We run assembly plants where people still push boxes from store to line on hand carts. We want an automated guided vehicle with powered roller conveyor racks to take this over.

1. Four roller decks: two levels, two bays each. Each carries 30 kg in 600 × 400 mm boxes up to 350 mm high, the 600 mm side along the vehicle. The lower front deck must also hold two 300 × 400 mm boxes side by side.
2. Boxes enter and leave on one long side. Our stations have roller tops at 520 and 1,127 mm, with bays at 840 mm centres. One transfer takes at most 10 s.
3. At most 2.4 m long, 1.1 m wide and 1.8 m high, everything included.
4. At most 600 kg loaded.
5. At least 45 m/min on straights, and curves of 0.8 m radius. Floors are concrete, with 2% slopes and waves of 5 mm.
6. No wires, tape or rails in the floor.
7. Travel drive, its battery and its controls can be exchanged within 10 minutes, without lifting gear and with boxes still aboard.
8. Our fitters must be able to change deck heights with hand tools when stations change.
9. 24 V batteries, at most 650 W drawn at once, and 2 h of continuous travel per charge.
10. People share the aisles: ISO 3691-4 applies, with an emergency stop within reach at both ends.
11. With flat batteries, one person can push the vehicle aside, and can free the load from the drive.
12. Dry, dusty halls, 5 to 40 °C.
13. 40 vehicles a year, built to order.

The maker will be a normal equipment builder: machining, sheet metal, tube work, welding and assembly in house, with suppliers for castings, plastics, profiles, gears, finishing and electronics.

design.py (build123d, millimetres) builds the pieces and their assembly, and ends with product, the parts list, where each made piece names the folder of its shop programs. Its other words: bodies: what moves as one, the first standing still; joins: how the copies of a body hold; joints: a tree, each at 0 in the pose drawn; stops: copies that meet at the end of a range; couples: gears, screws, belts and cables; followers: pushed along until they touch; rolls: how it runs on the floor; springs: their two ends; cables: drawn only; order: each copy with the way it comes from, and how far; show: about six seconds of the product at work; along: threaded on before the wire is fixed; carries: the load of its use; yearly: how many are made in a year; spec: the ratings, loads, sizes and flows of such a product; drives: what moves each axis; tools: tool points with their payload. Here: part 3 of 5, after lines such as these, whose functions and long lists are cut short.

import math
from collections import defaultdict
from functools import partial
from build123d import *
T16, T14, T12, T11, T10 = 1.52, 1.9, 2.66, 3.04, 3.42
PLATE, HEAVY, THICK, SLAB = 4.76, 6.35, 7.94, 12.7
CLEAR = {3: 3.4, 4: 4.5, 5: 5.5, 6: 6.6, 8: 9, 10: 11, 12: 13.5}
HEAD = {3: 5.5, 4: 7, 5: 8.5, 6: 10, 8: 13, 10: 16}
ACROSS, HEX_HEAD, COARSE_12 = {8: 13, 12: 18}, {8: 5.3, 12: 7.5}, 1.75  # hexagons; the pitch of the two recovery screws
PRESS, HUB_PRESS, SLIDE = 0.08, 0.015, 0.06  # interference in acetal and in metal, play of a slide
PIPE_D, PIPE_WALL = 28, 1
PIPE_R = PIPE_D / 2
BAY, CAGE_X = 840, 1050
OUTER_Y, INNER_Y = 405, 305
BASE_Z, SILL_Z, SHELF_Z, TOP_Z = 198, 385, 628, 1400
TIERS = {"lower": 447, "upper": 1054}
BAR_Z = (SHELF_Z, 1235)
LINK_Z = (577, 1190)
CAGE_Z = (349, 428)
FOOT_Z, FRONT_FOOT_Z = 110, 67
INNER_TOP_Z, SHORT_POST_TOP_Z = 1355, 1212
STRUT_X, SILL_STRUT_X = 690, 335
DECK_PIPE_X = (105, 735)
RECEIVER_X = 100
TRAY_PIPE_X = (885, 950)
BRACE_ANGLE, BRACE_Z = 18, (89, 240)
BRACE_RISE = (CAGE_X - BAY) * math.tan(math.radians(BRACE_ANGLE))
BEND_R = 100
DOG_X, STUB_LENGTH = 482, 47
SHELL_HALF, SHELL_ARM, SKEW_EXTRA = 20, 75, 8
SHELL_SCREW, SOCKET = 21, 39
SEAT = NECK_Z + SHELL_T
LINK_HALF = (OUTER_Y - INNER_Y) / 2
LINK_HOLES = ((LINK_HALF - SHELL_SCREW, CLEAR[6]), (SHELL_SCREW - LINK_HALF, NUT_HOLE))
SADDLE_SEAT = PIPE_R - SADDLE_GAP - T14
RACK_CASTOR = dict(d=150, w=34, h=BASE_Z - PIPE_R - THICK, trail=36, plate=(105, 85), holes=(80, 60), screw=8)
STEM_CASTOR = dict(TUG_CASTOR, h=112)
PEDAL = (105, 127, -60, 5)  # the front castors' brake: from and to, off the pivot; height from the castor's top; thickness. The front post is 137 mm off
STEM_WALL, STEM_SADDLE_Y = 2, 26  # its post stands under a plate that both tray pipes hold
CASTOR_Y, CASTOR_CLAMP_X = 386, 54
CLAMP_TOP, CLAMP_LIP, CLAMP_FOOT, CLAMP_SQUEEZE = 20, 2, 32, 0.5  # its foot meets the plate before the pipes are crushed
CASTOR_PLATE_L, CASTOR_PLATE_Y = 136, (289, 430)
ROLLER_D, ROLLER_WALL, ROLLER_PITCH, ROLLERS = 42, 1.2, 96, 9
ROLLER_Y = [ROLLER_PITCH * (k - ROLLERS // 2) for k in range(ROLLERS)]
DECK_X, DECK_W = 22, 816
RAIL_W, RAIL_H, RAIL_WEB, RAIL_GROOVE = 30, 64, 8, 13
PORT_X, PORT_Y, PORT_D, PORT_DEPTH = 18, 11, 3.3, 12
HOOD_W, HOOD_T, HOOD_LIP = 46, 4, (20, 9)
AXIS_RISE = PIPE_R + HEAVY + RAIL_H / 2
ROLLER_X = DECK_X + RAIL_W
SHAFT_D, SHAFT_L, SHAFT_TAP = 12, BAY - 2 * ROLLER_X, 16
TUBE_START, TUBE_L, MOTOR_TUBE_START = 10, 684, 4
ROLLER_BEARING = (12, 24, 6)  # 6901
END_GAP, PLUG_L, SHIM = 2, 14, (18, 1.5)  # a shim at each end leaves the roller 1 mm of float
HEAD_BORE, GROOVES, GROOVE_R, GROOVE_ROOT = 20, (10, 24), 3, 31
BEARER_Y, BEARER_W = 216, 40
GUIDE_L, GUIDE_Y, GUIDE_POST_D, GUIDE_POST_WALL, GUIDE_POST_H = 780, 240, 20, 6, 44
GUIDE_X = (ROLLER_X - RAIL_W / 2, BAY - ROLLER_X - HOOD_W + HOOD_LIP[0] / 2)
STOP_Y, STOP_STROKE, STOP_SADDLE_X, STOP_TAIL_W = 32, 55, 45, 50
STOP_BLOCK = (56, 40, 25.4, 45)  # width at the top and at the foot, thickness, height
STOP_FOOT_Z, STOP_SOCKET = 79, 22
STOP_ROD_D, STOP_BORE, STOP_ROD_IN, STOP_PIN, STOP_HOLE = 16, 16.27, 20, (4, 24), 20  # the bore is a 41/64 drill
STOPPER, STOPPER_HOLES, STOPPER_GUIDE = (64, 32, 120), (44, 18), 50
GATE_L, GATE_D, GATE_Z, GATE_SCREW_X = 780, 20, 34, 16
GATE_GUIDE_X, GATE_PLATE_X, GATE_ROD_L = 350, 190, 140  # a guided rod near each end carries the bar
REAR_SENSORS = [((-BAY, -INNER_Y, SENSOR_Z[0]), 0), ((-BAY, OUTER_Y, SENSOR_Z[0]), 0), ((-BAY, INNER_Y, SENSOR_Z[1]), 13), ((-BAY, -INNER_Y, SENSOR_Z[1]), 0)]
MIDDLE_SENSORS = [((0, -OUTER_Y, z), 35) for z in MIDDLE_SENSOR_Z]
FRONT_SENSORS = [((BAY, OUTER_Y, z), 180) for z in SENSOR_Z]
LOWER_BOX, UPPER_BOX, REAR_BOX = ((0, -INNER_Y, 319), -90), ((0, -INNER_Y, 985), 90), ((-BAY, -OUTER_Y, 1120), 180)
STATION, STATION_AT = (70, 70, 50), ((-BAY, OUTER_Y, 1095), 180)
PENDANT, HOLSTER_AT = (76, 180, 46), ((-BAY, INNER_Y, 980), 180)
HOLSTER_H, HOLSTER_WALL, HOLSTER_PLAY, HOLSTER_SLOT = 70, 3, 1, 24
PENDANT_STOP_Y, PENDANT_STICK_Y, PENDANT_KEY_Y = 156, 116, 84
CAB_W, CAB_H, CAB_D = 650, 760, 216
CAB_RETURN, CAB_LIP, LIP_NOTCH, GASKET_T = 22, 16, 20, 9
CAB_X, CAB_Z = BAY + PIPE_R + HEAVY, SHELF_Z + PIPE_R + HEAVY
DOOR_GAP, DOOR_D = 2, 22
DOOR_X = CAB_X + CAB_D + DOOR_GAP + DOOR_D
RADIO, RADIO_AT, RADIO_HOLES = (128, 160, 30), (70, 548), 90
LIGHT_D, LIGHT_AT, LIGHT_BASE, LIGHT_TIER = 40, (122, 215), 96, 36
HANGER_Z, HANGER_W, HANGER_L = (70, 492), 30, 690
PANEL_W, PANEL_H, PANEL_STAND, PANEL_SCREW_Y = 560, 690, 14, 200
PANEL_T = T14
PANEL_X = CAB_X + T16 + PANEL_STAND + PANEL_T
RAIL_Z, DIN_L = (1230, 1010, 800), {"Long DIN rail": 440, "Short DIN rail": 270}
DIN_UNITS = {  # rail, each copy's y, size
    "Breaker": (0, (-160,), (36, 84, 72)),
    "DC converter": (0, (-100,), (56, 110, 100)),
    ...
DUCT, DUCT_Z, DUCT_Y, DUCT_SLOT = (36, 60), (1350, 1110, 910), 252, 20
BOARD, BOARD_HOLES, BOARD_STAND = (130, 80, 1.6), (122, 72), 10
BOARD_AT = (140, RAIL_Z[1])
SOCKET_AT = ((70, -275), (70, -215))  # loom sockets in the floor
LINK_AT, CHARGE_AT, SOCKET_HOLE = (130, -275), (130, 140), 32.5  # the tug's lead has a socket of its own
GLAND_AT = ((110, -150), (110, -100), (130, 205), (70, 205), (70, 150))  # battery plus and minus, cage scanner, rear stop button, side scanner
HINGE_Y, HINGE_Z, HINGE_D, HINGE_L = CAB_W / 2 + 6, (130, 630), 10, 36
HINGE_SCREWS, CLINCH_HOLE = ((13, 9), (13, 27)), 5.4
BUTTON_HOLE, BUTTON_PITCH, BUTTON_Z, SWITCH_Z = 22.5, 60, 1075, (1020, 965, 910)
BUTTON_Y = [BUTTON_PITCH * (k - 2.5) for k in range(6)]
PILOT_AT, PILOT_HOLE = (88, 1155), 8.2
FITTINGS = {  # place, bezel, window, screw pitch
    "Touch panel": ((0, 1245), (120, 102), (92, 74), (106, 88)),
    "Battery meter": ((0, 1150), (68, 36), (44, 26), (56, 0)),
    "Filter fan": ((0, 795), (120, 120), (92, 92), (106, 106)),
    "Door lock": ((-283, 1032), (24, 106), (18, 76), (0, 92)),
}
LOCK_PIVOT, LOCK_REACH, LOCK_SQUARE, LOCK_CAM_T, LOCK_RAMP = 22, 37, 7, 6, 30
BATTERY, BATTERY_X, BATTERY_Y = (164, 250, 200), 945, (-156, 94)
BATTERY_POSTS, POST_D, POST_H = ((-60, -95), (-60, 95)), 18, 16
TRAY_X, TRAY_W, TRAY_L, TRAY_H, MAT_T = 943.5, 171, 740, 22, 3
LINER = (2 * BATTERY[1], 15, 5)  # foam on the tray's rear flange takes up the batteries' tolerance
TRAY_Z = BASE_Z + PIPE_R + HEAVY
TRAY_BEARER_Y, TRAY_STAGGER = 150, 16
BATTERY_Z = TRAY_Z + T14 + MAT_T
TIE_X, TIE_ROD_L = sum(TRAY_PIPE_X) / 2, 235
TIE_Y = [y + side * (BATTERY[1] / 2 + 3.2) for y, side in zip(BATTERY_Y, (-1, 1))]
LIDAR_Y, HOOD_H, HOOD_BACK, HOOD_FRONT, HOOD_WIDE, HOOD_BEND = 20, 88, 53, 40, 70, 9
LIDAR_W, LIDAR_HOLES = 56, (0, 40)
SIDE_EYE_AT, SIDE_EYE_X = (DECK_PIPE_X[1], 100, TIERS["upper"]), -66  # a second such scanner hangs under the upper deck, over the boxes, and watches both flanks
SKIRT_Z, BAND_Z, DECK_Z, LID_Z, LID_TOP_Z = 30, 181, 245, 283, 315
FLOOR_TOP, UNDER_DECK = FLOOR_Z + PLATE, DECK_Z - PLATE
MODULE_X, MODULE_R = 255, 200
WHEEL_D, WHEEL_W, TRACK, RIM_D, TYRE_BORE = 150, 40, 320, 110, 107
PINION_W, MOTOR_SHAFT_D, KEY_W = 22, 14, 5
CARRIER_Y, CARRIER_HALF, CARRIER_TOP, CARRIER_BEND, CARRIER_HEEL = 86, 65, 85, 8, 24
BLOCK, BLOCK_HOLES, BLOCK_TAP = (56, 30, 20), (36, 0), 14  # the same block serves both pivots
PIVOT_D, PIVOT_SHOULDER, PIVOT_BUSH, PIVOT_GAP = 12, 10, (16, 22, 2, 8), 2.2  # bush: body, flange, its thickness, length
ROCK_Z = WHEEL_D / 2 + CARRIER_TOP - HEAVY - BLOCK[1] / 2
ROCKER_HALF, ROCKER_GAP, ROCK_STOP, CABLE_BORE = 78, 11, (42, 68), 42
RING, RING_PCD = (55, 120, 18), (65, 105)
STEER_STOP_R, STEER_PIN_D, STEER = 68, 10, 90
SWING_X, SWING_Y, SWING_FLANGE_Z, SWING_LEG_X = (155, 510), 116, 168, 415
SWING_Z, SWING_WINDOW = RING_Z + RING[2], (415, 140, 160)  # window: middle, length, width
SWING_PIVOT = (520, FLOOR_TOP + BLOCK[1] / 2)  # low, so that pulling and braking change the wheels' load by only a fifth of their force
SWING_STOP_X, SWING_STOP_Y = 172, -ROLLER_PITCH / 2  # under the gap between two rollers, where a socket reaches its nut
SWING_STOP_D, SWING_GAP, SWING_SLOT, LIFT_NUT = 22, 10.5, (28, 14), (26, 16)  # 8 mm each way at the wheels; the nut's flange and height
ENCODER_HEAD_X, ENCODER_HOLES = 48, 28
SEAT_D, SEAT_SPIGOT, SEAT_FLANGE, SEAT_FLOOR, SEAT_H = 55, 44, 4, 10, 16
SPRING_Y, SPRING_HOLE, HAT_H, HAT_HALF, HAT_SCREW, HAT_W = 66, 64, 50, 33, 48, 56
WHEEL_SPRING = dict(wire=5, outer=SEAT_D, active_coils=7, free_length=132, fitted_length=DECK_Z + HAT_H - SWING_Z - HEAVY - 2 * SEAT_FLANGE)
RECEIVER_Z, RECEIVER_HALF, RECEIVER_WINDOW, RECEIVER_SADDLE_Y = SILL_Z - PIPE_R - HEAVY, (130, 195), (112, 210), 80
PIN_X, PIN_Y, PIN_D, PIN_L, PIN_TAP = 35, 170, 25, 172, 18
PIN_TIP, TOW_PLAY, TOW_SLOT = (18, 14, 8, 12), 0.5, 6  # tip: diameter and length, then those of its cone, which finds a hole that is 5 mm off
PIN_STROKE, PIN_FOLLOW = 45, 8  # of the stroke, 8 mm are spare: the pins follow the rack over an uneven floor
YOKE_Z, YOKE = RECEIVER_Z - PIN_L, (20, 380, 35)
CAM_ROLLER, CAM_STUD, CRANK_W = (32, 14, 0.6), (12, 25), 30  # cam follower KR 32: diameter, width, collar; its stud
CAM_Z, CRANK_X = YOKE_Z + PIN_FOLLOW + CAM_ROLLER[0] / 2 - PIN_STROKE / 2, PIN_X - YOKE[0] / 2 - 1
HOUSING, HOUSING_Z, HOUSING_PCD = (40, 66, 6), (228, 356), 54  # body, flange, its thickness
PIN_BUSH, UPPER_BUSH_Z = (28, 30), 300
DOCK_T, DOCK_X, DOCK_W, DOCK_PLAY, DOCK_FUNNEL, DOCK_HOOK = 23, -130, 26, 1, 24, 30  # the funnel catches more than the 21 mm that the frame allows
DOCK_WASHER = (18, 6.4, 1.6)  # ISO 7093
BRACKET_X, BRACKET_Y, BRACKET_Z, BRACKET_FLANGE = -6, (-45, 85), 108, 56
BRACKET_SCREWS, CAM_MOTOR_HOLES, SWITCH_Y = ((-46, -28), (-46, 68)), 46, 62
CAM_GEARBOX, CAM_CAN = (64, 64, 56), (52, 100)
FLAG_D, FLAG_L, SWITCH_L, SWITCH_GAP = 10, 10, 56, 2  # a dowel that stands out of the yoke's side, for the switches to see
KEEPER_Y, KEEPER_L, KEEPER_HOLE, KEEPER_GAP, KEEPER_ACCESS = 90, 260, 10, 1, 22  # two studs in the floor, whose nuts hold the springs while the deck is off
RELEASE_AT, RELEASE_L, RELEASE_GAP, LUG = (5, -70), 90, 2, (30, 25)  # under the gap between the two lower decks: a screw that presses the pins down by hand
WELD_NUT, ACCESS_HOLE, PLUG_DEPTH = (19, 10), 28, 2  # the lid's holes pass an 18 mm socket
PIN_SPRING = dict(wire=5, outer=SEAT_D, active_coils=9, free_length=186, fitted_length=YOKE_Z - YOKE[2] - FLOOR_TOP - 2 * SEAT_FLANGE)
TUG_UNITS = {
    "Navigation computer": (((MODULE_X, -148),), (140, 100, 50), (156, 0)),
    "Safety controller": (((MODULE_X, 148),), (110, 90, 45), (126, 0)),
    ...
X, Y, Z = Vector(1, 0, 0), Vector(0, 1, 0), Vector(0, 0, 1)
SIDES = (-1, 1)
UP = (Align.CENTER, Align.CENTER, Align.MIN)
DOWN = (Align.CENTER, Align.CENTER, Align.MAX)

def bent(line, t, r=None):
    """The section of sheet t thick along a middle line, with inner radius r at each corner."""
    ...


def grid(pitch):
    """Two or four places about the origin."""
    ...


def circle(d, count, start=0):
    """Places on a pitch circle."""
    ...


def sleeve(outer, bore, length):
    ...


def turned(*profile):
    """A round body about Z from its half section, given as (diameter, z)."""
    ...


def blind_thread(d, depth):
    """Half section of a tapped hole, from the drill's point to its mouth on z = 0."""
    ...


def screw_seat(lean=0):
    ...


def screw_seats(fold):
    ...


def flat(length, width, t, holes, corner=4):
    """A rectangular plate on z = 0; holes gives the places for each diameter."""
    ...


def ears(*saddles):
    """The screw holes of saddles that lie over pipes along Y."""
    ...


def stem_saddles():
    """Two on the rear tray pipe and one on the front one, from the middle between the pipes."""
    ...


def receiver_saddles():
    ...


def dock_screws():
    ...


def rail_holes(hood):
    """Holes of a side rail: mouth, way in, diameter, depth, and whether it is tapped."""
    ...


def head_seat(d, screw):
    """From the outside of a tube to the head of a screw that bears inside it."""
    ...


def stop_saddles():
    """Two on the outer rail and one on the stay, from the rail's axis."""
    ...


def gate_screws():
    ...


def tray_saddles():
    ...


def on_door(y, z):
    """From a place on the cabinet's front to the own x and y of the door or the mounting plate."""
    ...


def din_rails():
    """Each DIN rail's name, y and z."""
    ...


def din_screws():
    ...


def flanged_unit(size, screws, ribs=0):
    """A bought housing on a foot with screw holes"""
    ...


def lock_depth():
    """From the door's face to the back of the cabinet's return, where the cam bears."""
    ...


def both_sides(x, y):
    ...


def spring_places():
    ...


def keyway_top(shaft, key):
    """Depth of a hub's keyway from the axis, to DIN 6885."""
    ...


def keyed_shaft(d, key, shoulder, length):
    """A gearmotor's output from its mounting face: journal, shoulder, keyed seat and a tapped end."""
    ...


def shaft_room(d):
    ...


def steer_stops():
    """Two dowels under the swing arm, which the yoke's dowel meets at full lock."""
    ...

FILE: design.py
def make_swing_arm():
    """A channel over the slewing ring, in the tug's own coordinates; its legs reach down to the pivots ahead of the wheels."""
    y, top, (px, pz), boss = SWING_Y + HEAVY / 2, SWING_Z + HEAVY, SWING_PIVOT, BLOCK[1] / 2 - 1.5
    leg = [(SWING_LEG_X, SWING_FLANGE_Z), (px - boss - 5, pz - boss), (px + boss + 2, pz - boss), (px + boss + 2, pz + boss), (SWING_X[1], SWING_FLANGE_Z)]
    holes = {64: [(0, 0)], CLEAR[5]: circle(RING_PCD[1], 4, 45), STEER_PIN_D: steer_stops(), 4: both_sides(ENCODER_HEAD_X, ENCODER_HOLES / 2), CLEAR[12]: [(SWING_STOP_X - MODULE_X, SWING_STOP_Y)]}
    with BuildPart() as part:
        with BuildSketch(Plane.YZ.offset(SWING_X[0])):
            add(bent([(-y, SWING_FLANGE_Z), (-y, top - HEAVY / 2), (y, top - HEAVY / 2), (y, SWING_FLANGE_Z)], HEAVY, CARRIER_BEND))
        extrude(amount=SWING_X[1] - SWING_X[0], dir=X)
        for side in SIDES:
            with BuildSketch(Plane.XZ.offset(side * y)):
                Polygon(*leg, align=None)
                with Locations(SWING_PIVOT):
                    Circle(PIVOT_BUSH[0] / 2, mode=Mode.SUBTRACT)
            extrude(amount=HEAVY / 2, both=True)
        with BuildSketch(Plane.XY.offset(SWING_Z)):
            with Locations((SWING_WINDOW[0], 0)):
                RectangleRounded(*SWING_WINDOW[1:], 25)
            with Locations(*spring_places()):
                Circle(5)
            for d, places in holes.items():
                with Locations(*[(MODULE_X + a, b) for a, b in places]):
                    Circle(d / 2)
        extrude(amount=HEAVY, mode=Mode.SUBTRACT)
    return part.part


def make_encoder_ring():
    return turned((CABLE_BORE, 0), (RING[0] - SLIDE, 0), (RING[0] - SLIDE, 8), (60, 8), (60, 30), (CABLE_BORE, 30))


def make_encoder_head():
    with BuildPart() as part:
        Box(16, ENCODER_HOLES + 12, 3, align=UP)
        with Locations((-4, 0)):
            Box(26, 18, 14, align=UP)
        with Locations(*grid((0, ENCODER_HOLES))):
            Hole(CLEAR[4] / 2)
    return part.part


def swing_angles():
    """Down to the rear edge of the lift nut's flange, and up to where the swing stop overlaps the slot."""

    def turn(edge, z, rise):
        back, high = SWING_PIVOT[0] - SWING_STOP_X + edge, z - rise - SWING_PIVOT[1]
        return round(math.degrees(math.asin((high + rise) / math.hypot(back, high)) - math.atan2(high, back)), 2)

    return [turn(LIFT_NUT[0] / 2, DECK_Z, -SWING_GAP), turn(math.sqrt(SWING_STOP_D**2 - SWING_SLOT[1] ** 2) / 2, UNDER_DECK, SWING_GAP)]


def make_swing_stop():
    """Tapped through: it clamps the lift screw to the swing arm, and its top meets the deck plate from below."""
    return sleeve(SWING_STOP_D, 12, UNDER_DECK - SWING_GAP - SWING_Z - HEAVY)


def make_spring_hat():
    """It stands on the deck plate, over the hole that a wheel spring rises through."""
    half = [(HAT_HALF, HAT_H + T11 / 2), (HAT_HALF, T11 / 2), (HAT_SCREW + 9, T11 / 2)]
    with BuildPart() as part:
        with BuildSketch(Plane.XZ):
            add(bent([(-x, z) for x, z in reversed(half)] + half, T11))
        extrude(amount=HAT_W / 2, both=True)
        Hole(CLEAR[10] / 2)
        with Locations(*grid((2 * HAT_SCREW, 0))):
            Hole(CLEAR[8] / 2)
    return part.part


def spring(sizes):
    return sleeve(sizes["outer"], sizes["outer"] - 2 * sizes["wire"], sizes["fitted_length"])


def make_wheel_spring():
    return spring(WHEEL_SPRING)


# ---------------------------------------------------------------- tug: tow pins
def make_tow_pin():
    d, (tip, length, point, cone) = PIN_D - SLIDE, PIN_TIP
    return turned(*blind_thread(10, PIN_TAP), (d - 1, 0), (d, 0.5), (d, PIN_L), (tip, PIN_L), (tip, PIN_L + length), (point, PIN_L + length + cone), (0, PIN_L + length + cone))


def make_pin_housing():
    """It holds a pin's two bushes, and rises through the lid as the post that the rack's guides lead in. Its flange stands on z = 0."""
    (body, flange, t), (low, high), (seat, long) = HOUSING, [z - DECK_Z for z in HOUSING_Z], PIN_BUSH
    outside = [(body - 1.6, low), (body, low + 0.8), (body, 0), (flange, 0), (flange, t), (body, t), (body, high - 2), (body - 4, high)]
    upper, relief = UPPER_BUSH_Z - DECK_Z, PIN_D + 1
    inside = [(seat + 1, high), (seat, high - 0.5), (seat, upper), (relief, upper), (relief, low + long), (seat, low + long), (seat, low + 0.5), (seat + 1, low)]
    with BuildPart() as part:
        add(turned(*outside, *inside))
        with Locations(*circle(HOUSING_PCD, 4, 45)):
            Hole(CLEAR[5] / 2)
    return part.part


def make_pin_bush():
    return sleeve(PIN_BUSH[0], PIN_D, PIN_BUSH[1])


def make_pin_yoke():
    with BuildPart() as part:
        Box(*YOKE, align=DOWN)
        with Locations(*both_sides(0, PIN_Y)):
            Hole(CLEAR[10] / 2)
        with Locations(*both_sides(0, KEEPER_Y)):
            Hole(KEEPER_HOLE / 2)
        with Locations(Plane((0, SWITCH_Y, -YOKE[2] / 2), z_dir=X)):
            Hole(FLAG_D / 2)
    return part.part


def make_yoke_lug():
    """Welded to the yoke's side, under the release screw."""
    with BuildPart() as part:
        with BuildSketch() as outline:
            Rectangle(*LUG, align=(Align.MAX, Align.CENTER))
            fillet(outline.vertices().group_by(Axis.X)[0], 6)
        extrude(amount=SLAB)
    return part.part


def make_spring_seat():
    outside = [(SEAT_D, 0), (SEAT_D, SEAT_FLANGE), (SEAT_SPIGOT, SEAT_FLANGE), (SEAT_SPIGOT, SEAT_H - 2), (SEAT_SPIGOT - 4, SEAT_H)]
    return turned((CLEAR[10], 0), *outside, (17, SEAT_H), (17, SEAT_FLOOR), (CLEAR[10], SEAT_FLOOR))


def make_pin_spring():
    return spring(PIN_SPRING)


def make_tow_crank():
    """Its bore is on Z; the roller's stud lies toward +X, a set screw opposite."""
    with BuildPart() as part:
        with BuildSketch():
            SlotCenterPoint((PIN_STROKE / 4, 0), (0, 0), CRANK_W)
        extrude(amount=SLAB)
        Hole(MOTOR_SHAFT_D / 2)
        Box(keyway_top(MOTOR_SHAFT_D, KEY_W), KEY_W, SLAB, align=(Align.MIN, Align.CENTER, Align.MIN), mode=Mode.SUBTRACT)
        with Locations((PIN_STROKE / 2, 0)):
            Hole(CAM_STUD[0] / 2)
        with Locations(Plane((0, 0, SLAB / 2), z_dir=-X)):
            Cylinder(2.5, CRANK_W, align=UP, mode=Mode.SUBTRACT)
    return part.part


def make_cam_stud():
    """Its collar stands on z = 0."""
    (_, width, collar), (d, length) = CAM_ROLLER, CAM_STUD
    top = width + 2 * collar
    race = [(21, 0), (21, collar), (16, collar), (16, top - collar), (21, top - collar), (21, top)]
    return socket_head(turned((0, -length), (d, -length), (d, 0), *race, (0, top)), top, 6, 6)


def make_cam_roller():
    d, width, collar = CAM_ROLLER
    return turned((16.1, collar + 0.05), (d, collar + 0.05), (d, collar + width - 0.05), (16.1, collar + width - 0.05))


def switch_heights():
    """Each sees the flag for 4 mm either way: the upper one with the pins' shoulders on the receiver, the lower one in the last 2 mm of their way down."""
    home = YOKE_Z - YOKE[2] / 2
    return [home, home + PIN_FOLLOW - PIN_STROKE - 2]


def crank_switch_spot():
    """The third switch looks down through the deck plate, and sees the crank's nose within 15 degrees of its top."""
    return CRANK_X - SLAB / 2, 0


def switch_faces():
    """Each switch's face, its Z toward what it sees."""
    flag = [at((PIN_X - YOKE[0] / 2 - FLAG_L - SWITCH_GAP, SWITCH_Y, z), X) for z in switch_heights()]
    return [*flag, at((*crank_switch_spot(), CAM_Z + (PIN_STROKE + CRANK_W) / 2 + SWITCH_GAP), -Z)]


def make_cam_bracket():
    x, z = BRACKET_X - HEAVY / 2, UNDER_DECK - HEAVY / 2
    with BuildPart() as part:
        with BuildSketch(Plane.XZ.offset(-BRACKET_Y[1])):
            add(bent([(x, BRACKET_Z), (x, z), (BRACKET_X - BRACKET_FLANGE, z)], HEAVY, CARRIER_BEND))
        extrude(amount=BRACKET_Y[1] - BRACKET_Y[0], dir=-Y)
        with Locations(*[(x, y, UNDER_DECK) for x, y in BRACKET_SCREWS]):
            Hole(3, depth=HEAVY)
        with Locations(Plane((BRACKET_X, 0, CAM_Z), Y, X)):
            Hole(10, depth=HEAVY)
            with Locations(*cam_motor_screws()):
                Hole(CLEAR[6] / 2, depth=HEAVY)
        with Locations(*[Plane((BRACKET_X, SWITCH_Y, z), z_dir=X) for z in switch_heights()]):
            Hole(6, depth=HEAVY)
    return part.part


def cam_motor_screws():
    return grid((CAM_MOTOR_HOLES, CAM_MOTOR_HOLES - 10))


def make_cam_motor():
    with BuildPart() as part:
        with BuildSketch():
            RectangleRounded(*CAM_GEARBOX[:2], 6)
        extrude(amount=-CAM_GEARBOX[2])
        with Locations(Plane((-CAM_GEARBOX[0] / 2, 0, -CAM_GEARBOX[2] / 2), z_dir=-X)):
            Cylinder(CAM_CAN[0] / 2, CAM_CAN[1], align=UP)
        add(shaft_room(MOTOR_SHAFT_D), mode=Mode.SUBTRACT)
        with Locations(*cam_motor_screws()):
            Hole(3, depth=12)
    return part.part


def make_cam_motor_shaft():
    return keyed_shaft(MOTOR_SHAFT_D, KEY_W, CRANK_X - SLAB - BRACKET_X + HEAVY, SLAB)


def make_proximity_switch():
    return turned((0, -SWITCH_L), (12, -SWITCH_L), (12, 0), (0, 0))


def tug_unit(name, ribs=0):
    return flanged_unit(*TUG_UNITS[name][1:], ribs)


def make_navigation_computer():
    return tug_unit("Navigation computer", 10)


def make_safety_controller():
    return tug_unit("Safety controller")


def make_motor_driver():
    return tug_unit("Motor driver", 6)

def make_tug_contactor():
    return tug_unit("Tug contactor")


def make_fuse_holder():
    return tug_unit("Fuse holder")


def make_branch_fuse():
    return tug_unit("Branch fuse")


def make_buzzer():
    return tug_unit("Buzzer")


# ---------------------------------------------------------------- standard parts
def castor_top(c, stem=False):
    """Top plate or stem with the upper race and king pin, hanging from z = 0."""
    race = 0.22 * c["d"] + 6
    with BuildPart() as part:
        add(turned((0, -17), (24, -17), (24, -14), (12, -14), (12, -9), (2 * race - 6, -9), (2 * race - 6, -4), (0, -4)))
        if stem:
            add(turned((0, -4), (36, -4), (36, 0), (12, 0), (12, 36), (22, 36), (22, 42), (0, 42)))
        else:
            with Locations((0, 0, -4)):
                add(flat(*c["plate"], 4, {CLEAR[c["screw"]]: grid(c["holes"])}, 8))
    return part.part


def make_stem_castor_expander():
    """The rubber sleeve that the stem's nut swells in the post."""
    return sleeve(PIPE_D - 2 * STEM_WALL + 0.8, 12, 36)


def castor_fork(c, fixed=False, brake=False):
    race, axle, trail = 0.22 * c["d"] + 6, c["d"] / 2 - c["h"], 0 if fixed else c["trail"]
    half, top = c["w"] / 2 + 4, -4 if fixed else -13.9
    reach = math.sqrt(race**2 - (half + 3) ** 2)
    with BuildPart() as part:
        if fixed:
            with Locations((0, 0, -4)):
                add(flat(*c["plate"], 4, {CLEAR[c["screw"]]: grid(c["holes"])}, 8))
        else:
            add(turned((12.1, top), (12.1, -9.05), (2 * race - 4, -9.05), (2 * race, -12), (2 * race, -20), (2 * race - 6, -20), (2 * race - 6, top)))
        for side in SIDES:
            with BuildSketch(Plane.XZ.offset(side * (half + 1.5))):
                Polygon((-reach, top), (-reach, axle / 2), (trail - 9, axle - 8), (trail + 12, axle), (max(trail - 6, reach), axle / 2), (reach, top), align=None)
                with Locations((trail, axle)):
                    Circle(12)
                if brake:
                    near, far, z, t = PEDAL
                    Polygon((20, z + 26), (20, z + 10), (near, z - t / 2), (far, z - t / 2), (far, z + t / 2), align=None)
            extrude(amount=1.5, both=True, dir=Y)
        if brake:
            with Locations(((near + far) / 2, 0, z)):
                Box(far - near, 2 * half + 6, t)
        with BuildSketch(Plane.XZ):
            with Locations((trail, axle)):
                Circle(5)
        extrude(amount=half, both=True)
        for side in SIDES:
            with BuildSketch(Plane((trail, side * (half + 3), axle), X, Y * side)):
                RegularPolygon(8, 6)
            extrude(amount=5)
    return part.part


def castor_wheel(c):
    rim, half = 0.78 * c["d"], c["w"] / 2
    face = [(10.1, half + 3.9), (22, half + 3.9), (0.4 * rim + 10, half - 3), (0.75 * rim, half - 8), (0.9 * rim, half - 1), (rim, half)]
    return turned(*face, *[(d, -z) for d, z in reversed(face)])


def castor_tyre(c):
    with BuildPart() as part:
        with Locations((0, 0, -c["w"] / 2)):
            add(sleeve(c["d"], 0.78 * c["d"], c["w"]))
        fillet(part.edges().filter_by(GeomType.CIRCLE).sort_by(SortBy.RADIUS)[-2:], 0.07 * c["d"])
    return part.part


def tube_plug(d):
    ribs = d - 2 * PIPE_WALL + 0.7
    return turned((0, 3), (d - 4, 3), (d, 1), (d, 0), (ribs, 0), (ribs, -11), (ribs - 2, -12), (ribs - 6, -12), (ribs - 6, 0), (0, 0))


def cap_screw(d, length):
    """ISO 4762."""
    return socket_head(turned((0, -length), (d, -length), (d, 0), (HEAD[d], 0), (HEAD[d], d), (0, d)), d, 0.8 * d)


def button_screw(d, length):
    """ISO 7380."""
    head, high = {3: (5.7, 1.65), 4: (7.6, 2.2), 5: (9.5, 2.75), 6: (10.5, 3.3)}[d]
    return socket_head(turned((0, -length), (d, -length), (d, 0), (head, 0), (0.9 * head, 0.4 * high), (0.75 * d, high), (0, high)), high, 0.6 * d)


def set_screw(d, length):
    """ISO 4026."""
    return socket_head(turned((0, -length), (0.7 * d, -length), (d, 0.15 * d - length), (d, 0), (0, 0)), 0, d / 2, 0.4 * d)


def socket_head(blank, top, across, depth=None):
    with BuildPart() as part:
        add(blank)
        with BuildSketch(Plane.XY.offset(top)):
            RegularPolygon(across / 2, 6, major_radius=False)
        extrude(amount=-(depth or 0.55 * top), mode=Mode.SUBTRACT)
    return part.part


def nut(d, across, high):
    with BuildPart() as part:
        with BuildSketch():
            RegularPolygon(across / 2, 6, major_radius=False)
            Circle(d / 2, mode=Mode.SUBTRACT)
        extrude(amount=high)
    return part.part


def hex_screw(d, length):
    """ISO 4017."""
    with BuildPart() as part:
        with BuildSketch():
            RegularPolygon(ACROSS[d] / 2, 6, major_radius=False)
        extrude(amount=HEX_HEAD[d])
        Cylinder(d / 2, length, align=DOWN)
    return part.part


def lock_nut(d, hexagon, high, flange=0):
    """With a collar for the nylon ring, and perhaps a flange."""
    with BuildPart() as part:
        add(nut(d, ACROSS[d], hexagon))
        add(sleeve(ACROSS[d] - 1, d, high))
        if flange:
            add(sleeve(flange, d, 2))
    return part.part


def hex_post(d, across, high):
    """A spacer with a stud below and a tapped hole above."""
    with BuildPart() as part:
        with BuildSketch():
            RegularPolygon(across / 2, 6, major_radius=False)
        extrude(amount=high)
        Cylinder(d / 2, d + 1, align=DOWN)
        with Locations((0, 0, high)):
            Hole(d / 2, depth=2 * d)
    return part.part


def bearing_ring(sizes, outer):
    bore, outside, width = sizes
    race, shield = bore + 0.32 * (outside - bore), bore + 0.7 * (outside - bore)
    face = [(race + 0.6, 0.3), (shield, 0.3), (shield, 0), (outside, 0)]
    return turned(*face, *[(d, width - z) for d, z in reversed(face)]) if outer else sleeve(race, bore, width)


def rod(d, length):
    with BuildPart() as part:
        Cylinder(d / 2, length, align=UP)
    return part.part


def threaded_rod(d, length):
    return turned((0, 0), (d, 0), (d, -length), (0, -length))


def make_tie_rod():
    return threaded_rod(6, TIE_ROD_L)


def make_clinch_nut():
    return turned((4, -0.9), (CLINCH_HOLE, -0.9), (CLINCH_HOLE, 0), (7.9, 0), (7.9, 2), (4, 2))


def grommet(d):
    return turned((d - 6, -2), (d + 1, -2), (d + 1.2, 0), (d, 0), (d, PLATE), (d + 8, PLATE), (d + 8, PLATE + 2), (d - 6, PLATE + 2))


def make_lid_plug():
    d = ACCESS_HOLE
    return turned((0, -PLUG_DEPTH), (d + 1, -PLUG_DEPTH), (d + 1.2, 0), (d, 0), (d, T16), (d + 6, T16), (d + 4, T16 + 2), (0, T16 + 2))


# ---------------------------------------------------------------- places, in the order of assembly
PLACES, BODIES = defaultdict(list), defaultdict(list, rack=[])
JOINS, JOINTS, END_STOPS, COUPLES, DRIVES, WHEELS, SPRINGS, TOOLS, LOADS = [], [], [], [], [], [], [], [], []
STEPS, HANDS = [[]], (("right", -1), ("left", 1))
FLIP, TURN_OVER = Rot(180, 0, 0), Rot(0, 180, 0)


def at(origin, z=Z, x=None):
    return Plane(origin, x_dir=x, z_dir=z).location


def way_of(place, axis=Z):
    return (place * Pos(axis)).position - place.position


def numbers(vector):
    return [round(v, 4) + 0 for v in vector]


def put(name, place, body="rack"):
    PLACES[name].append(place)
    BODIES[body].append(copy := f"{name}-{len(PLACES[name])}")
    return copy


def fit(copies, way=None, travel=0, **words):
    copies = [copies] if isinstance(copies, str) else list(copies)
    STEPS[-1].append({"put": copies, **({"from": numbers(way), "travel": travel} if way else {}), **words})
    return copies


def mount(name, places, travel, body="rack", sign=1):
    """Copies that come in one by one, each along its own Z."""
    return [fit(put(name, p, body), way_of(p) * sign, travel)[0] for p in places]


def screws(name, places, body="rack", room=4):
    # Every screw and nut gets medium thread locker, which is not listed as a join
    return mount(name, places, int(name.rpartition("x")[2]) + room, body)


def thread_in(name, place, travel, aside, body="rack"):
    """A copy that reaches a crowded place by a step from the side."""
    return fit(put(name, place, body), path=[numbers(way_of(place) * travel), *([numbers(aside)] if aside else [])])[0]


def join(kind, first, *others):
    JOINS.extend([first, other, kind] for other in others)


def begin():
    STEPS.append([])


def end(name, way=None, travel=0, **words):
    steps = STEPS.pop()
    STEPS[-1].append({"group": name, "steps": steps})
    fit("@" + name, way, travel, **words)


def hinge(name, on, place, **words):
    JOINTS.append({"name": name, "type": "hinge", "on": on, "moves": name, "at": numbers(place.position), "axis": numbers(way_of(place)), **words})


def slide(name, on, origin, span, **words):
    JOINTS.append({"name": name, "type": "slide", "on": on, "moves": name, "at": numbers(origin), "axis": [0, 0, 1], "range": span, **words})


def meets(joint, value, *between):
    END_STOPS.append({"joint": joint, "at": value, "between": list(between)})


def drive(joint, by, rated, peak, speed, brake=True):
    DRIVES.append({"joint": joint, "by": by, "rated": rated, "peak": peak, "speed": speed, "brake": brake})


# The pipes are laid in a jig; each end that meets another pipe gets a joint, each open end a plug.
LINES, NODES, OPEN_ENDS = [], defaultdict(list), []


def pipe_at(point):
    for copy, a, b in LINES:
        if abs((point - a).length + (b - point).length - (b - a).length) < 1e-6:
            return copy, (b - a).normalized()
    return None, None


def meet(copy, point, out):
    host, _ = pipe_at(point)
    if not host:
        OPEN_ENDS.append((copy, at(point, -out)))
        return point
    NODES[tuple(numbers(point))].append((copy, out))
    return point + out * SOCKET


def lay(name, a, b):
    a, b, copy = Vector(a), Vector(b), f"{name}-{len(PLACES[name]) + 1}"
    way = (b - a).normalized()
    a, b = meet(copy, a, way), meet(copy, b, -way)
    LINES.append((put(name, at(a, way)), a, b))
    return copy


def plug_ends(ends):
    for copy, place in ends:
        join("press", *mount("Pipe plug", [place], 16), copy)


def lay_pipes():
    top = TOP_Z + SHELL_HALF
    for y in (-OUTER_Y, OUTER_Y):
        lay("Rear post", (-BAY, y, FOOT_Z), (-BAY, y, top))
        lay("Front post", (BAY, y, FRONT_FOOT_Z), (BAY, y, top))
        post = put("Bent post", Pos(CAGE_X, y, FOOT_Z))
        LINES.append((post, meet(post, Vector(CAGE_X, y, FOOT_Z), Z), Vector(CAGE_X, y, TOP_Z - BEND_R)))
        meet(post, Vector(BAY, y, TOP_Z), X)
        lay("Base rail", (-BAY, y, BASE_Z), (BAY, y, BASE_Z))
        lay("Middle post", (0, y, BASE_Z), (0, y, top))
        for side in SIDES:
            for z in [*TIERS.values(), *(BAR_Z if y < 0 else ())]:
                lay("Bay rail", (0, y, z), (side * BAY, y, z))
            lay("Strut", (side * STRUT_X, y, BASE_Z), (side * STRUT_X, y, TIERS["lower"]))
        for z in (BASE_Z, SHELF_Z):
            lay("Cage rail", (BAY, y, z), (CAGE_X, y, z))
        for z in BRACE_Z:
            lay("Brace", (BAY, y, z), (CAGE_X, y, z + BRACE_RISE))
    crossings = [(side * x, z) for side in SIDES for x in DECK_PIPE_X for z in TIERS.values()]
    for x, z in crossings + [(x, TOP_Z) for x in (-BAY, 0, BAY)] + [(CAGE_X, z) for z in (BASE_Z, *CAGE_Z, SHELF_Z)]:
        lay("Cross pipe", (x, -OUTER_Y, z), (x, OUTER_Y, z))
    for y in (-INNER_Y, INNER_Y):
        lay("Inner base rail", (-BAY - SHELL_HALF, y, BASE_Z), (CAGE_X, y, BASE_Z))
        lay("Inner post", (-BAY, y, BASE_Z), (-BAY, y, INNER_TOP_Z + SHELL_HALF))
        for x in (0, BAY):
            lay("Short inner post", (x, y, BASE_Z), (x, y, SHORT_POST_TOP_Z))
        for side in SIDES:
            lay("Bay rail", (0, y, SILL_Z), (side * BAY, y, SILL_Z))
        for x in (SILL_STRUT_X, STRUT_X):
            lay("Sill strut", (x, y, BASE_Z), (x, y, SILL_Z))
    for x, z in [(-RECEIVER_X, SILL_Z), (RECEIVER_X, SILL_Z), (-BAY, INNER_TOP_Z)] + [(x, BASE_Z) for x in TRAY_PIPE_X]:
        lay("Inner cross pipe", (x, -INNER_Y, z), (x, INNER_Y, z))
    for side, z in [(side, z) for side in SIDES for z in TIERS.values()]:
        lay("Stop stay", *[(side * x, INNER_Y, z) for x in DECK_PIPE_X])
    for point, way in (((DOG_X, -OUTER_Y, BASE_Z), -Y), ((CAGE_X, LIDAR_Y, CAGE_Z[0]), -Z)):
        lay("Stub", point, Vector(point) + way * (SOCKET + STUB_LENGTH))
    across = [copy for copy, _, _ in LINES if any(word in copy for word in ("ross pipe", "Stop stay", "Stub"))]
    fit([copy for copy, _, _ in LINES if copy not in across])
    plug_ends([end for end in OPEN_ENDS if end[0] not in across])
    fit(across, Z, TOP_Z)
    plug_ends([end for end in OPEN_ENDS if end[0] in across])


def clamp_joints():
    def pair(first, place, second, other, pipes, seats):
        join("clamp", *mount(first, [place], 22), *pipes)
        thread_in(second, other, 22, -Y * SHELL_ARM if pipes[-1].startswith("Stop stay") else None)
        for seat in seats:
            thread_in("Screw M6x25", seat, 29, way_of(seat, Y) * PIPE_D if abs(way_of(seat).Z) < 0.5 else None)

    for point, branches in sorted(NODES.items(), key=lambda node: -len(node[1])):
        (host, along), ways = pipe_at(Vector(point)), [way for _, way in branches]
        pipes, seat = [host, *[copy for copy, _ in branches]], screw_seat()
        square = (ways[0] - along * ways[0].dot(along)).normalized()
        normal = square.cross(along)
        outward = Vector(point[0] + 1, point[1], -1 if point[2] == SILL_Z else 1)
        place = at(point, normal if normal.dot(outward) > 0 else -normal, square)
        if len(ways) == 2 and abs(ways[0].dot(ways[1])) < 0.5:
            place = at(point, -ways[0] - ways[1], ways[0] - ways[1])
            pair("Outer corner shell", place, "Inner corner shell", place * FLIP, pipes, [place * p for p in screw_seats(45)])
        elif len(ways) == 2:
            pair("Cross shell", place, "Cross shell", place * TURN_OVER, pipes, [place * seat, place * TURN_OVER * seat])
        elif abs(ways[0].dot(along)) > 0.1:
            place = at(point, square.cross(ways[0]), square)
            pair("Skew shell", place, "Skew nut shell", place * FLIP, pipes, [place * screw_seat(BRACE_ANGLE)])
        else:
            pair("Tee shell", place, "Tee nut shell", place * FLIP, pipes, [place * seat])
    for x, side, z in [(x, side, z) for x in (-BAY, 0, BAY) for side in SIDES for z in LINK_Z]:
        place = at((x, side * (INNER_Y + LINK_HALF), z), X, Y)
        pipes = [pipe_at(Vector(x, side * y, z))[0] for y in (INNER_Y, OUTER_Y)]
        pair("Link shell", place, "Link shell", place * TURN_OVER, pipes, [p * Pos(LINK_HOLES[0][0], 0, SEAT) for p in (place, place * TURN_OVER)])


def saddles(spots):
    """Saddles over the pipes at these points, each drawn toward a plate on the other side."""
    places = [at(point, out, pipe_at(Vector(point))[1].cross(out)) for point, out in spots]
    for place, (point, out) in zip(places, spots):
        join("clamp", thread_in("Saddle", place, PIPE_D, Y * PIPE_D if out.Z else None), pipe_at(Vector(point))[0])
    screws("Screw M6x8", [p * Pos(x, y, -SADDLE_SEAT) for p in places for x, y in ears((0, 0))], room=39)


def castor(name, kind, c, place, on, top=None):
    """A bought castor with its joints; one without a top is a fixed castor."""
    axle = place * at((c["trail"] if top else 0, 0, c["d"] / 2 - c["h"]), Y, X)
    swivel, wheel = f"{name} swivel", f"{name} wheel"
    parts = [put(f"{kind} {top}", place, on)] if top else []
    parts += [put(f"{kind} fork", place, swivel if top else on), put(f"{kind} wheel", axle, wheel), put(f"{kind} tyre", axle, wheel)]
    if top:
        hinge(swivel, on, place)
    if top == "stem":
        parts.insert(0, put(f"{kind} expander", place, on))
    hinge(wheel, swivel if top else on, axle)
    WHEELS.append([wheel, parts[-1]])
    fit(parts, -Z, 110)
    for x, y in grid(c["holes"]) if top != "stem" else ():
        thread_in(f"Screw M{c['screw']}x{c['screw'] + 4}", place * Pos(x, y, -4) * FLIP, 16, Y * y / 5, on)
    return parts[0]


def fit_castors():
    for name, x in (("rear", -STRUT_X), ("middle", 0), ("front", STRUT_X)):
        for hand, side in HANDS:
            fit(put("Castor plate", Pos(x, side * sum(CASTOR_PLATE_Y) / 2, RACK_CASTOR["h"]) * Rot(0, 0, 90 - 90 * side)), -Z, 20)
            places = [at((x + dx, side * (INNER_Y + LINK_HALF), BASE_Z), X, Y) for dx in (-CASTOR_CLAMP_X, CASTOR_CLAMP_X)]
            for clamp in fit([put("Castor clamp", p) for p in places], Z, 40):
                join("clamp", clamp, *[pipe_at(Vector(x, side * y, BASE_Z))[0] for y in (INNER_Y, OUTER_Y)])
            screws("Screw M6x40", [Pos(p.position + Z * CLAMP_TOP) for p in places], room=39)
            castor(f"{name} {hand} castor", "Braked castor" if name == "front" else "Castor", RACK_CASTOR, Pos(x, side * CASTOR_Y, RACK_CASTOR["h"]), "rack", "top")
    middle, foot = sum(TRAY_PIPE_X) / 2, Pos(TRAY_PIPE_X[0], 0, STEM_CASTOR["h"])
    begin()
    plate, = fit(put("Stem plate", Pos(middle, 0, BASE_Z - PIPE_R - HEAVY)))
    post, = mount("Stem post", [foot], 10, sign=-1)
    join("weld", plate, post)  # TIG fillet
    end("stem mount", -Z, 20)
    saddles([((middle + x, y, BASE_Z), Z) for x, y in stem_saddles()])
    join("press", castor("cage castor", "Stem castor", STEM_CASTOR, foot, "rack", "stem"), post)


def fit_receiver():
    under = RECEIVER_Z - DOCK_T
    begin()
    fit(put("Receiver plate", Pos(0, 0, RECEIVER_Z)))
    fit([put("Dock guide", place) for place in (Pos(0, 0, RECEIVER_Z) * FLIP, Pos(0, 0, under))], -Z, 10)
    seats = [Pos(*spot, under) * FLIP for x, y in dock_screws() for spot in both_sides(x, y)]
    mount("Dock washer", seats, 6)
    screws("Screw M6x30", [seat * Pos(0, 0, DOCK_WASHER[2]) for seat in seats])
    end("receiver", -Z, 60)
    saddles([((x, y, SILL_Z), Z) for x, y in receiver_saddles()])


def on_post(point, aim):
    """Against an upright pipe, its Z along the aim and its Y upward."""
    out = X.rotate(Axis.Z, aim)
    return at(Vector(point) + out * PIPE_R, out, Z.cross(out))


def fit_sensors():
    for name, spots in (("Box sensor", REAR_SENSORS + MIDDLE_SENSORS + FRONT_SENSORS), ("Loom box", [LOWER_BOX]), ("Junction box", [UPPER_BOX, REAR_BOX]), ("Stop station", [STATION_AT]), ("Holster", [HOLSTER_AT])):
        mount(name, [on_post(*spot) for spot in spots], 15)
        saddles([(point, -way_of(on_post(point, aim))) for point, aim in spots])


SIDE_EYE = Pos(SIDE_EYE_AT) * Pos(SIDE_EYE_X, 0, -PIPE_R - HEAVY) * Rot(0, 0, 180)
PENDANT_PLACE = on_post(*HOLSTER_AT) * Pos(0, HOLSTER_WALL - HOLSTER_H / 2, 7 + HOLSTER_WALL + HOLSTER_PLAY / 2)


def fit_side_scanner():
    begin()
    fit(put("Scanner plate", Pos(SIDE_EYE_AT) * Pos(0, 0, -PIPE_R - HEAVY)))
    fit(put("Laser scanner", SIDE_EYE), -Z, 10)
    screws("Button screw M4x12", [SIDE_EYE * Pos(x, y, HEAVY) for x, y in grid(LIDAR_HOLES)])
    end("side scanner", -Z, 20)
    saddles([(SIDE_EYE_AT, Z)])


def fit_rear_controls():
    mount("Stop button", [on_post(*STATION_AT) * Pos(0, 0, 7 + STATION[2])], 24)
    begin()
    pendant, = fit(put("Pendant", PENDANT_PLACE))
    mount("Stop button", [PENDANT_PLACE * Pos(0, PENDANT_STOP_Y, PENDANT[2])], 24)
    end("pendant", Z, HOLSTER_H + 5)
    join("rests", pendant, "Holster-1")


def fit_deck(name, side, tier):
    """Seen from the middle posts, x runs out to the hooded rail; z = 0 is the rollers' axis."""
    deck = Pos(0, 0, tier + AXIS_RISE) * Rot(0, 0, 90 - 90 * side)
    axes = [deck * at((ROLLER_X, y, 0), X, -Y) for y in ROLLER_Y]
    bodies, middle = [f"{name} roller {k + 1}" for k in range(ROLLERS)], ROLLERS // 2
    idlers, out, head_z = [k for k in range(ROLLERS) if k != middle], X * side, TUBE_START + TUBE_L
    begin()
    motor = [put("Roller motor", axes[middle]), put("Motor roller", axes[middle], bodies[middle])]
    tubes = [put("Roller tube", axes[k] * Pos(0, 0, TUBE_START), bodies[k]) for k in idlers]
    fit(tubes)
    housings = fit([put("Bearing housing", axes[k] * Pos(0, 0, TUBE_START) * FLIP, bodies[k]) for k in idlers], -out, 20)
    heads = fit([put("Belt head", axes[k] * Pos(0, 0, head_z), bodies[k]) for k in idlers], out, 20)
    for seats, z, way in ((housings, END_GAP, -out), (heads, SHAFT_L - END_GAP - ROLLER_BEARING[2], out)):
        for k, seat, tube in zip(idlers, seats, tubes):
            rings = fit([put("Roller bearing outer ring", axes[k] * Pos(0, 0, z), bodies[k]), put("Roller bearing inner ring", axes[k] * Pos(0, 0, z))], way, 12)
            join("crimp", seat, tube)
            join("press", seat, rings[0])
    fit([put("Roller shaft", axes[k]) for k in idlers], out, SHAFT_L + 5)  # h9 bar, a slip fit in the inner rings
    for z, way in ((0, -out), (SHAFT_L - SHIM[1], out)):
        fit([put("Roller shim", axes[k] * Pos(0, 0, z)) for k in idlers], way, 5)
    fit(motor, Z, 50)
    pulleys = heads[:middle] + motor[1:] + heads[middle:]
    belts = fit([put("Belt", axes[k + 1] * Pos(0, 0, head_z + GROOVES[k % 2])) for k in range(ROLLERS - 1)], in_place="wound")  # stretched over the rollers' ends
    for k in range(ROLLERS):
        hinge(bodies[k], "rack", at(axes[k].position, X))
    for k in sorted(idlers, key=lambda k: abs(k - middle)):
        inner = k + 1 if k < middle else k - 1
        COUPLES.append({"follows": bodies[k], "drive": bodies[inner], "between": [pulleys[k], pulleys[inner]], "belt": belts[min(k, inner)]})
    drive(bodies[middle], motor, 2, 4, 680)
    rails = [deck * at((ROLLER_X, 0, 0), Y, -X), deck * at((BAY - ROLLER_X, 0, 0), -Y, X)]
    for hood, rail in enumerate(rails):
        copy, = fit(put(("Narrow rail", "Hooded rail")[hood], rail), way_of(rail, X), 60)
        screws("Screw M6x20", [rail * at((RAIL_WEB, 0, mouth[2]), X) for mouth, way, *_ in rail_holes(hood) if way == X])
        width = RAIL_W + hood * HOOD_W
        plates = [rail * Pos(RAIL_W - width / 2, 0, 0) * turn * Pos(0, 0, DECK_W / 2) for turn in (Pos(), FLIP)]
        mount(("Narrow end plate", "Wide end plate")[hood], plates, 10)
        screws("Button screw M4x10", [p * Pos(PORT_X - RAIL_W + width / 2, s * PORT_Y, T14) for p in plates for s in SIDES])
    LOADS.append({"on": tubes[middle - 2 : middle + 2], "newtons": 300})
    TOOLS.append({"on": copy, "at": numbers((deck * Pos(BAY / 2, 0, ROLLER_D / 2)).position), "payload_kg": 30})  # the box stands on the rollers between the rails
    bearers = [deck * Pos(BAY / 2, s * BEARER_Y, -RAIL_H / 2 - HEAVY) for s in SIDES]
    mount("Deck bearer", bearers, 10, sign=-1)
    screws("Screw M6x16", [p * Pos(s * (BAY / 2 - ROLLER_X + RAIL_W / 2), 0, 0) * FLIP for p in bearers for s in SIDES])
    posts = [deck * Pos(x, s * GUIDE_Y, RAIL_H / 2) for x in GUIDE_X for s in SIDES]
    mount("Guide post", posts, 10)
    guides = [deck * at((x, 0, RAIL_H / 2 + GUIDE_POST_H + PIPE_R), Y, Z) for x in GUIDE_X]
    for copy, guide in zip(fit([put("Guide pipe", p) for p in guides], Z, 10), guides):
        join("press", copy, *mount("Pipe plug", [guide * turn * Pos(0, 0, GUIDE_L / 2) for turn in (Pos(), FLIP)], 16))
    screws("Screw M6x55", [p * Pos(0, 0, GUIDE_POST_H + head_seat(PIPE_D, 6)) for p in posts], room=PIPE_D)
    end(f"{name} deck", path=[[0, 0, 10], [0, DECK_W + 40, 0]])
    saddles([((side * x, s * BEARER_Y, tier), -Z) for x in DECK_PIPE_X for s in SIDES])


def fit_block(name, rod_axis, rod, body):
    block = rod_axis * at((0, STOP_BLOCK[2] / 2, STOP_FOOT_Z - PIPE_R), -Y, X)
    fit(put(name, block, body), Z, STOP_ROD_IN + 4)
    join("press", rod, *mount("Spring pin", [block * Pos(0, STOP_ROD_IN / 2, (STOP_BLOCK[2] - STOP_PIN[1]) / 2)], 28, body))
    return block


def fit_stop(name, side, tier, gate):
    body, ends = f"{name} stop", SIDES if gate else ()
    plate = Pos(side * BAY / 2, OUTER_Y, tier + PIPE_R)
    rod_axis, stop_screws = plate * Pos(0, STOP_Y, 0), [Pos(x, y, HEAVY) for x, y in grid(STOPPER_HOLES)]
    begin()
    wings = [plate * Pos(way * GATE_PLATE_X, 0, 0) * (Pos() if way > 0 else Pos(0, 0, HEAVY) * TURN_OVER) for way in ends]
    fit([put("Stop plate", plate), *[put("Gate plate", wing) for wing in wings]])
    unit = fit([put("Stop actuator", rod_axis), put("Stop rod", rod_axis, body)], -Z, 95)
    screws("Button screw M5x12", [rod_axis * seat for seat in stop_screws])
    block = fit_block("Gate block" if gate else "Stop block", rod_axis, unit[1], body)
    for guide in [rod_axis * Pos(way * GATE_GUIDE_X, 0, 0) for way in ends]:
        mount("Gate bush", [guide], 10, sign=-1)
        screws("Button screw M5x12", [guide * seat for seat in stop_screws])
        fit_block("Gate block", guide, *mount("Gate rod", [guide * Pos(0, 0, STOP_FOOT_Z - PIPE_R)], 70, body), body)
    if gate:
        bar = block * at((0, GATE_Z, -GATE_D / 2), X, -Z)
        copy, = fit(put("Gate bar", bar, body), Y, 10)
        join("press", copy, *mount("Gate plug", [bar * turn * Pos(0, 0, GATE_L / 2) for turn in (Pos(), FLIP)], 16, body))
        screws("Screw M5x20", [block * Pos(x, GATE_Z, -head_seat(GATE_D, 5)) * FLIP for x in gate_screws()], body, GATE_D)
    end(body, Y, 220)
    saddles([((side * BAY / 2 + way * GATE_PLATE_X + dx, OUTER_Y + dy, tier), -Z) for way in (0, *ends) for dx, dy in stop_saddles()])
    slide(body, "rack", rod_axis.position, [-STOP_STROKE, 0])
    drive(body, unit, 50, 80, 40)  # its screw locks itself


def fit_battery_bay():
    middle = sum(TRAY_PIPE_X) / 2
    begin()
    tray, = fit(put("Battery tray", Pos(TRAY_X, 0, TRAY_Z)))
    join("weld", tray, *fit([put("Tray bearer", Pos(middle, y, BASE_Z + PIPE_R)) for _, y in both_sides(0, TRAY_BEARER_Y)], -Z, 10))  # stitch welds
    join("glue", tray, *fit(put("Battery mat", Pos(BATTERY_X, sum(TIE_Y) / 2, TRAY_Z + T14)), Z, 30))
    join("glue", tray, *fit(put("Edge trim", Pos(TRAY_X + (TRAY_W - T14) / 2, 0, TRAY_Z + TRAY_H)), Z, 20))
    join("glue", tray, *mount("Tray liner", [at((TRAY_X - TRAY_W / 2 + T14, sum(TIE_Y) / 2, TRAY_Z + TRAY_H - LINER[1] / 2), X, Y)], 10))
    end("tray", Z, SHELF_Z - BASE_Z + 50)
    saddles([((middle + x, y + dy, BASE_Z), -Z) for _, y in both_sides(0, TRAY_BEARER_Y) for x, dy in tray_saddles()])
    hood = Pos(CAGE_X, LIDAR_Y, CAGE_Z[1] + PIPE_R)
    begin()
    fit(put("Scanner hood", hood))
    fit(put("Laser scanner", hood * Pos(0, 0, HOOD_H - HEAVY)), X, 90)
    screws("Button screw M4x12", [hood * Pos(x, y, HOOD_H) for x, y in grid(LIDAR_HOLES)])
    end("cage scanner", X, 110)
    saddles([((CAGE_X, LIDAR_Y, CAGE_Z[1]), -Z)])


def battery_posts():
    """From the pack's plus to its minus, on the lids."""
    return [Vector(BATTERY_X + x, centre + y, BATTERY_Z + BATTERY[2]) for centre in BATTERY_Y for x, y in BATTERY_POSTS]


def fit_batteries():
    """They go in under the cabinet from the far side, over the brace and along the tray."""
    packs = [fit(put("Rack battery", Pos(BATTERY_X, y, BATTERY_Z)), path=[[0, 215 - y, 1], [0, 0, 110], [0, 400, 0]])[0] for y in BATTERY_Y]
    top = BATTERY_Z + BATTERY[2]
    for y, side in zip(TIE_Y, SIDES):
        thread_in("Tie rod", Pos(TIE_X, y, top + PLATE + 12), 130, Y * side * 260)
    thread_in("Battery bar", Pos(TIE_X, sum(TIE_Y) / 2, top), 20, Y * 780)
    mount("Nut M6", [place for y in TIE_Y for place in (Pos(TIE_X, y, top + PLATE), Pos(TIE_X, y, TRAY_Z) * FLIP)], 18)
    for k, post in enumerate(battery_posts()):
        join("clamp", *mount("Battery terminal" if k else "Battery fuse", [Pos(post)], 22), packs[k // 2])  # its own pinch screw


CABINET = Pos(CAB_X, 0, CAB_Z)
DOOR = at((DOOR_X, 0, CAB_Z + CAB_H / 2), X, Y)
PANEL = at((PANEL_X, 0, CAB_Z + CAB_H / 2), X, Y)


def through_wall(name, nut_name, places, body="rack"):
    """Fittings that go in from outside a 1.52 sheet, with a nut behind it."""
    mount(name, places, 26, body)
    mount(nut_name, [p * Pos(0, 0, -T16) * FLIP for p in places], 24, body)


def fit_board(place, body="rack"):
    posts = [place * Pos(x, y, 0) for x, y in grid(BOARD_HOLES)]
    mount("Board post", posts, 8, body)
    mount("Relay board", [place * Pos(0, 0, BOARD_STAND)], 10, body)
    screws("Button screw M3x6", [p * Pos(0, 0, BOARD_STAND + BOARD[2]) for p in posts], body)


def fit_panel():
    begin()
    plate, = fit(put("Mounting plate", PANEL * Pos(0, 0, -PANEL_T)))
    join("press", plate, *mount("Clinch nut M4", [PANEL * Pos(x, y, -PANEL_T) * FLIP for x, y in din_screws()], 6))
    rails = [mount(name, [PANEL * Pos(*on_door(y, z))], 10)[0] for name, y, z in din_rails()]
    screws("Button screw M4x6", [PANEL * Pos(x, y, 1) for x, y in din_screws()])
    for name, row, y in [(name, row, y) for name, (row, ys, _) in DIN_UNITS.items() for y in ys]:
        join("clamp", *fit(put(name, PANEL * Pos(*on_door(y, RAIL_Z[row]))), Y, 480), rails[row])
    fit_board(PANEL * Pos(*on_door(*BOARD_AT)))
    ducts = mount("Cross duct", [PANEL * Pos(*on_door(0, z)) for z in DUCT_Z], 120)
    ducts += mount("Upright duct", [PANEL * Pos(*on_door(side * DUCT_Y, (DUCT_Z[0] + DUCT_Z[-1]) / 2)) * Rot(0, 0, 90) for side in SIDES], 120)
    join("glue", plate, *ducts)  # self-adhesive ducts
    end("mounting plate", X, CAB_D + CAB_LIP)


def hinge_seats(way):
    return [CABINET * at((CAB_D + DOOR_GAP / 2 + way * x, CAB_W / 2, z + way * dz), Y) for z in HINGE_Z for x, dz in HINGE_SCREWS]


def fit_door():
    axes = [CABINET * Pos(CAB_D + DOOR_GAP / 2, HINGE_Y, z) for z in HINGE_Z]
    begin()
    door, = fit(put("Door", DOOR, "door"))
    join("press", door, *mount("Clinch nut M4", [p * Pos(0, 0, -T16) * FLIP for p in hinge_seats(1)], 6, "door"))
    for axis in axes:
        fit([put("Hinge pin", axis), put("Hinge socket", axis, "door")], Y, 15)
    screws("Button screw M4x8", [p * Pos(0, 0, 3) for p in hinge_seats(1)], "door")
    join("glue", door, *fit(put("Door gasket", DOOR * Pos(0, 0, -T16 - GASKET_T), "door"), -X, 30))
    spot = lambda y, z: DOOR * Pos(*on_door(y, z))
    row = [spot(y, BUTTON_Z) for y in BUTTON_Y]
    switches = row[:2] + [spot(y, z) for z in SWITCH_Z for y in BUTTON_Y[1:-1]]
    mount("Selector switch", switches, 24, "door")
    for name, place in zip(("Green button", "Red button", "Yellow button"), row[2:]):
        mount(name, [place], 24, "door")
    mount("Stop label", row[-1:], 10, "door")
    mount("Stop button", [row[-1] * Pos(0, 0, 1)], 24, "door")
    for name, places in (("Contact block", switches + row[2:-1]), ("Stop contact block", row[-1:])):
        mount(name, [p * Pos(0, 0, -T16) * FLIP for p in places], 24, "door")
    through_wall("Pilot lamp", "Lamp nut", [spot(*PILOT_AT)], "door")
    lock = spot(*FITTINGS["Door lock"][0]) * Pos(0, LOCK_PIVOT, 0)
    for name, (place, _, _, holes) in FITTINGS.items():
        parts = [put(name, spot(*place), "door")]
        if name == "Door lock":
            parts.append(put("Lock spindle", lock, "lock"))
        if name == "Touch panel":
            parts.append(put("Touch screen", spot(*place) * Pos(0, 0, 5), "door"))
            join("glue", *parts)
        fit(parts, X, 45)
        screws("Button screw M4x6", [spot(*place) * Pos(x, y, -T16) * FLIP for x, y in grid(holes)], "door")
    mount("Lock cam", [lock * Pos(0, 0, -lock_depth())], 8, "lock", -1)
    mount("Lock washer", [lock * Pos(0, 0, -lock_depth() - LOCK_CAM_T) * FLIP], 4, "lock")
    screws("Screw M4x8", [lock * Pos(0, 0, -lock_depth() - LOCK_CAM_T - 0.8) * FLIP], "lock")
    end("door", path=[[0, 18.5, 0], [80, 0, 0]])
    screws("Button screw M4x8", [p * Pos(0, 0, 3) for p in hinge_seats(-1)])
    hinge("door", "rack", axes[0], range=[0, door_swing()], after={"lock": 90}, holds_by="hand")  # unlocked, it swings freely
    meets("door", door_swing(), door, "Bent post-2")
    hinge("lock", "door", lock, range=[0, 90], holds_by=["Lock spindle-1", "Door lock-1"])


def door_swing():
    """Wide open, the door's face meets the far bent post."""
    x, y = CAGE_X - CAB_X - CAB_D - DOOR_GAP / 2, OUTER_Y - HINGE_Y
    return round(math.degrees(math.atan2(y, x) + math.acos((DOOR_D + DOOR_GAP / 2 + PIPE_R) / math.hypot(x, y))), 1)

def fit_cabinet():
    begin()
    body, = fit(put("Cabinet body", CABINET))
    floor, roof = fit(put("Cabinet floor", CABINET), -Z, 40) + fit(put("Cabinet roof", CABINET * Pos(0, 0, CAB_H)), Z, 40)
    join("weld", body, floor, roof)  # TIG, ground flush
    join("weld", floor, *fit(put("Cabinet foot", Pos(CAGE_X, 0, CAB_Z - HEAVY)), -Z, 10))
    join("weld", body, *mount("Cabinet hanger", [CABINET * at((-HEAVY, 0, z), X, Y) for z in HANGER_Z], 10, sign=-1))  # stitch welds
    join("press", body, *mount("Clinch nut M4", [p * Pos(0, 0, -T16) * FLIP for p in hinge_seats(-1)], 2 * CAB_RETURN))
    under = [[CABINET * Pos(x, y, 0) * FLIP for x, y in places] for places in (SOCKET_AT, GLAND_AT, [CHARGE_AT], [LINK_AT])]
    through_wall("Loom socket", "Socket nut", under[0])
    through_wall("Cable gland", "Gland nut", under[1])
    through_wall("Charge socket", "Socket nut", under[2])
    through_wall("Link socket", "Socket nut", under[3])
    light = CABINET * Pos(*LIGHT_AT, CAB_H)
    tiers = [put(name, light * Pos(0, 0, LIGHT_BASE + k * LIGHT_TIER)) for k, name in enumerate(("Green lens", "Amber lens", "Red lens", "Light cap"))]
    fit([put("Light base", light), *tiers], Z, 24)
    mount("Light nut", [light * Pos(0, 0, -T16) * FLIP], 30)
    radio = CABINET * at((RADIO_AT[0], -CAB_W / 2, RADIO_AT[1]), -Y, X)
    mount("Radio", [radio], 10)
    screws("Button screw M4x6", [radio * Pos(x, y, -T16) * FLIP for x, y in grid((0, RADIO_HOLES))], room=2 * CAB_RETURN)
    posts = [CABINET * at((T16, side * PANEL_SCREW_Y, z), X) for side in SIDES for z in HANGER_Z]
    mount("Panel spacer", posts, 10)
    fit_panel()
    screws("Screw M6x25", [p * Pos(0, 0, PANEL_STAND + PANEL_T) for p in posts])
    fit_door()
    end("cabinet", path=[[4, 0, 0], [0, 0, 36], [260, 0, 0]])
    saddles([((BAY, side * INNER_Y, CAB_Z + z), -X) for side in SIDES for z in HANGER_Z])


MODULE = Pos(MODULE_X, 0, WHEEL_D / 2)
ROCKER, SWING = Pos(MODULE_X, 0, ROCK_Z), Pos(MODULE_X, 0, SWING_Z)
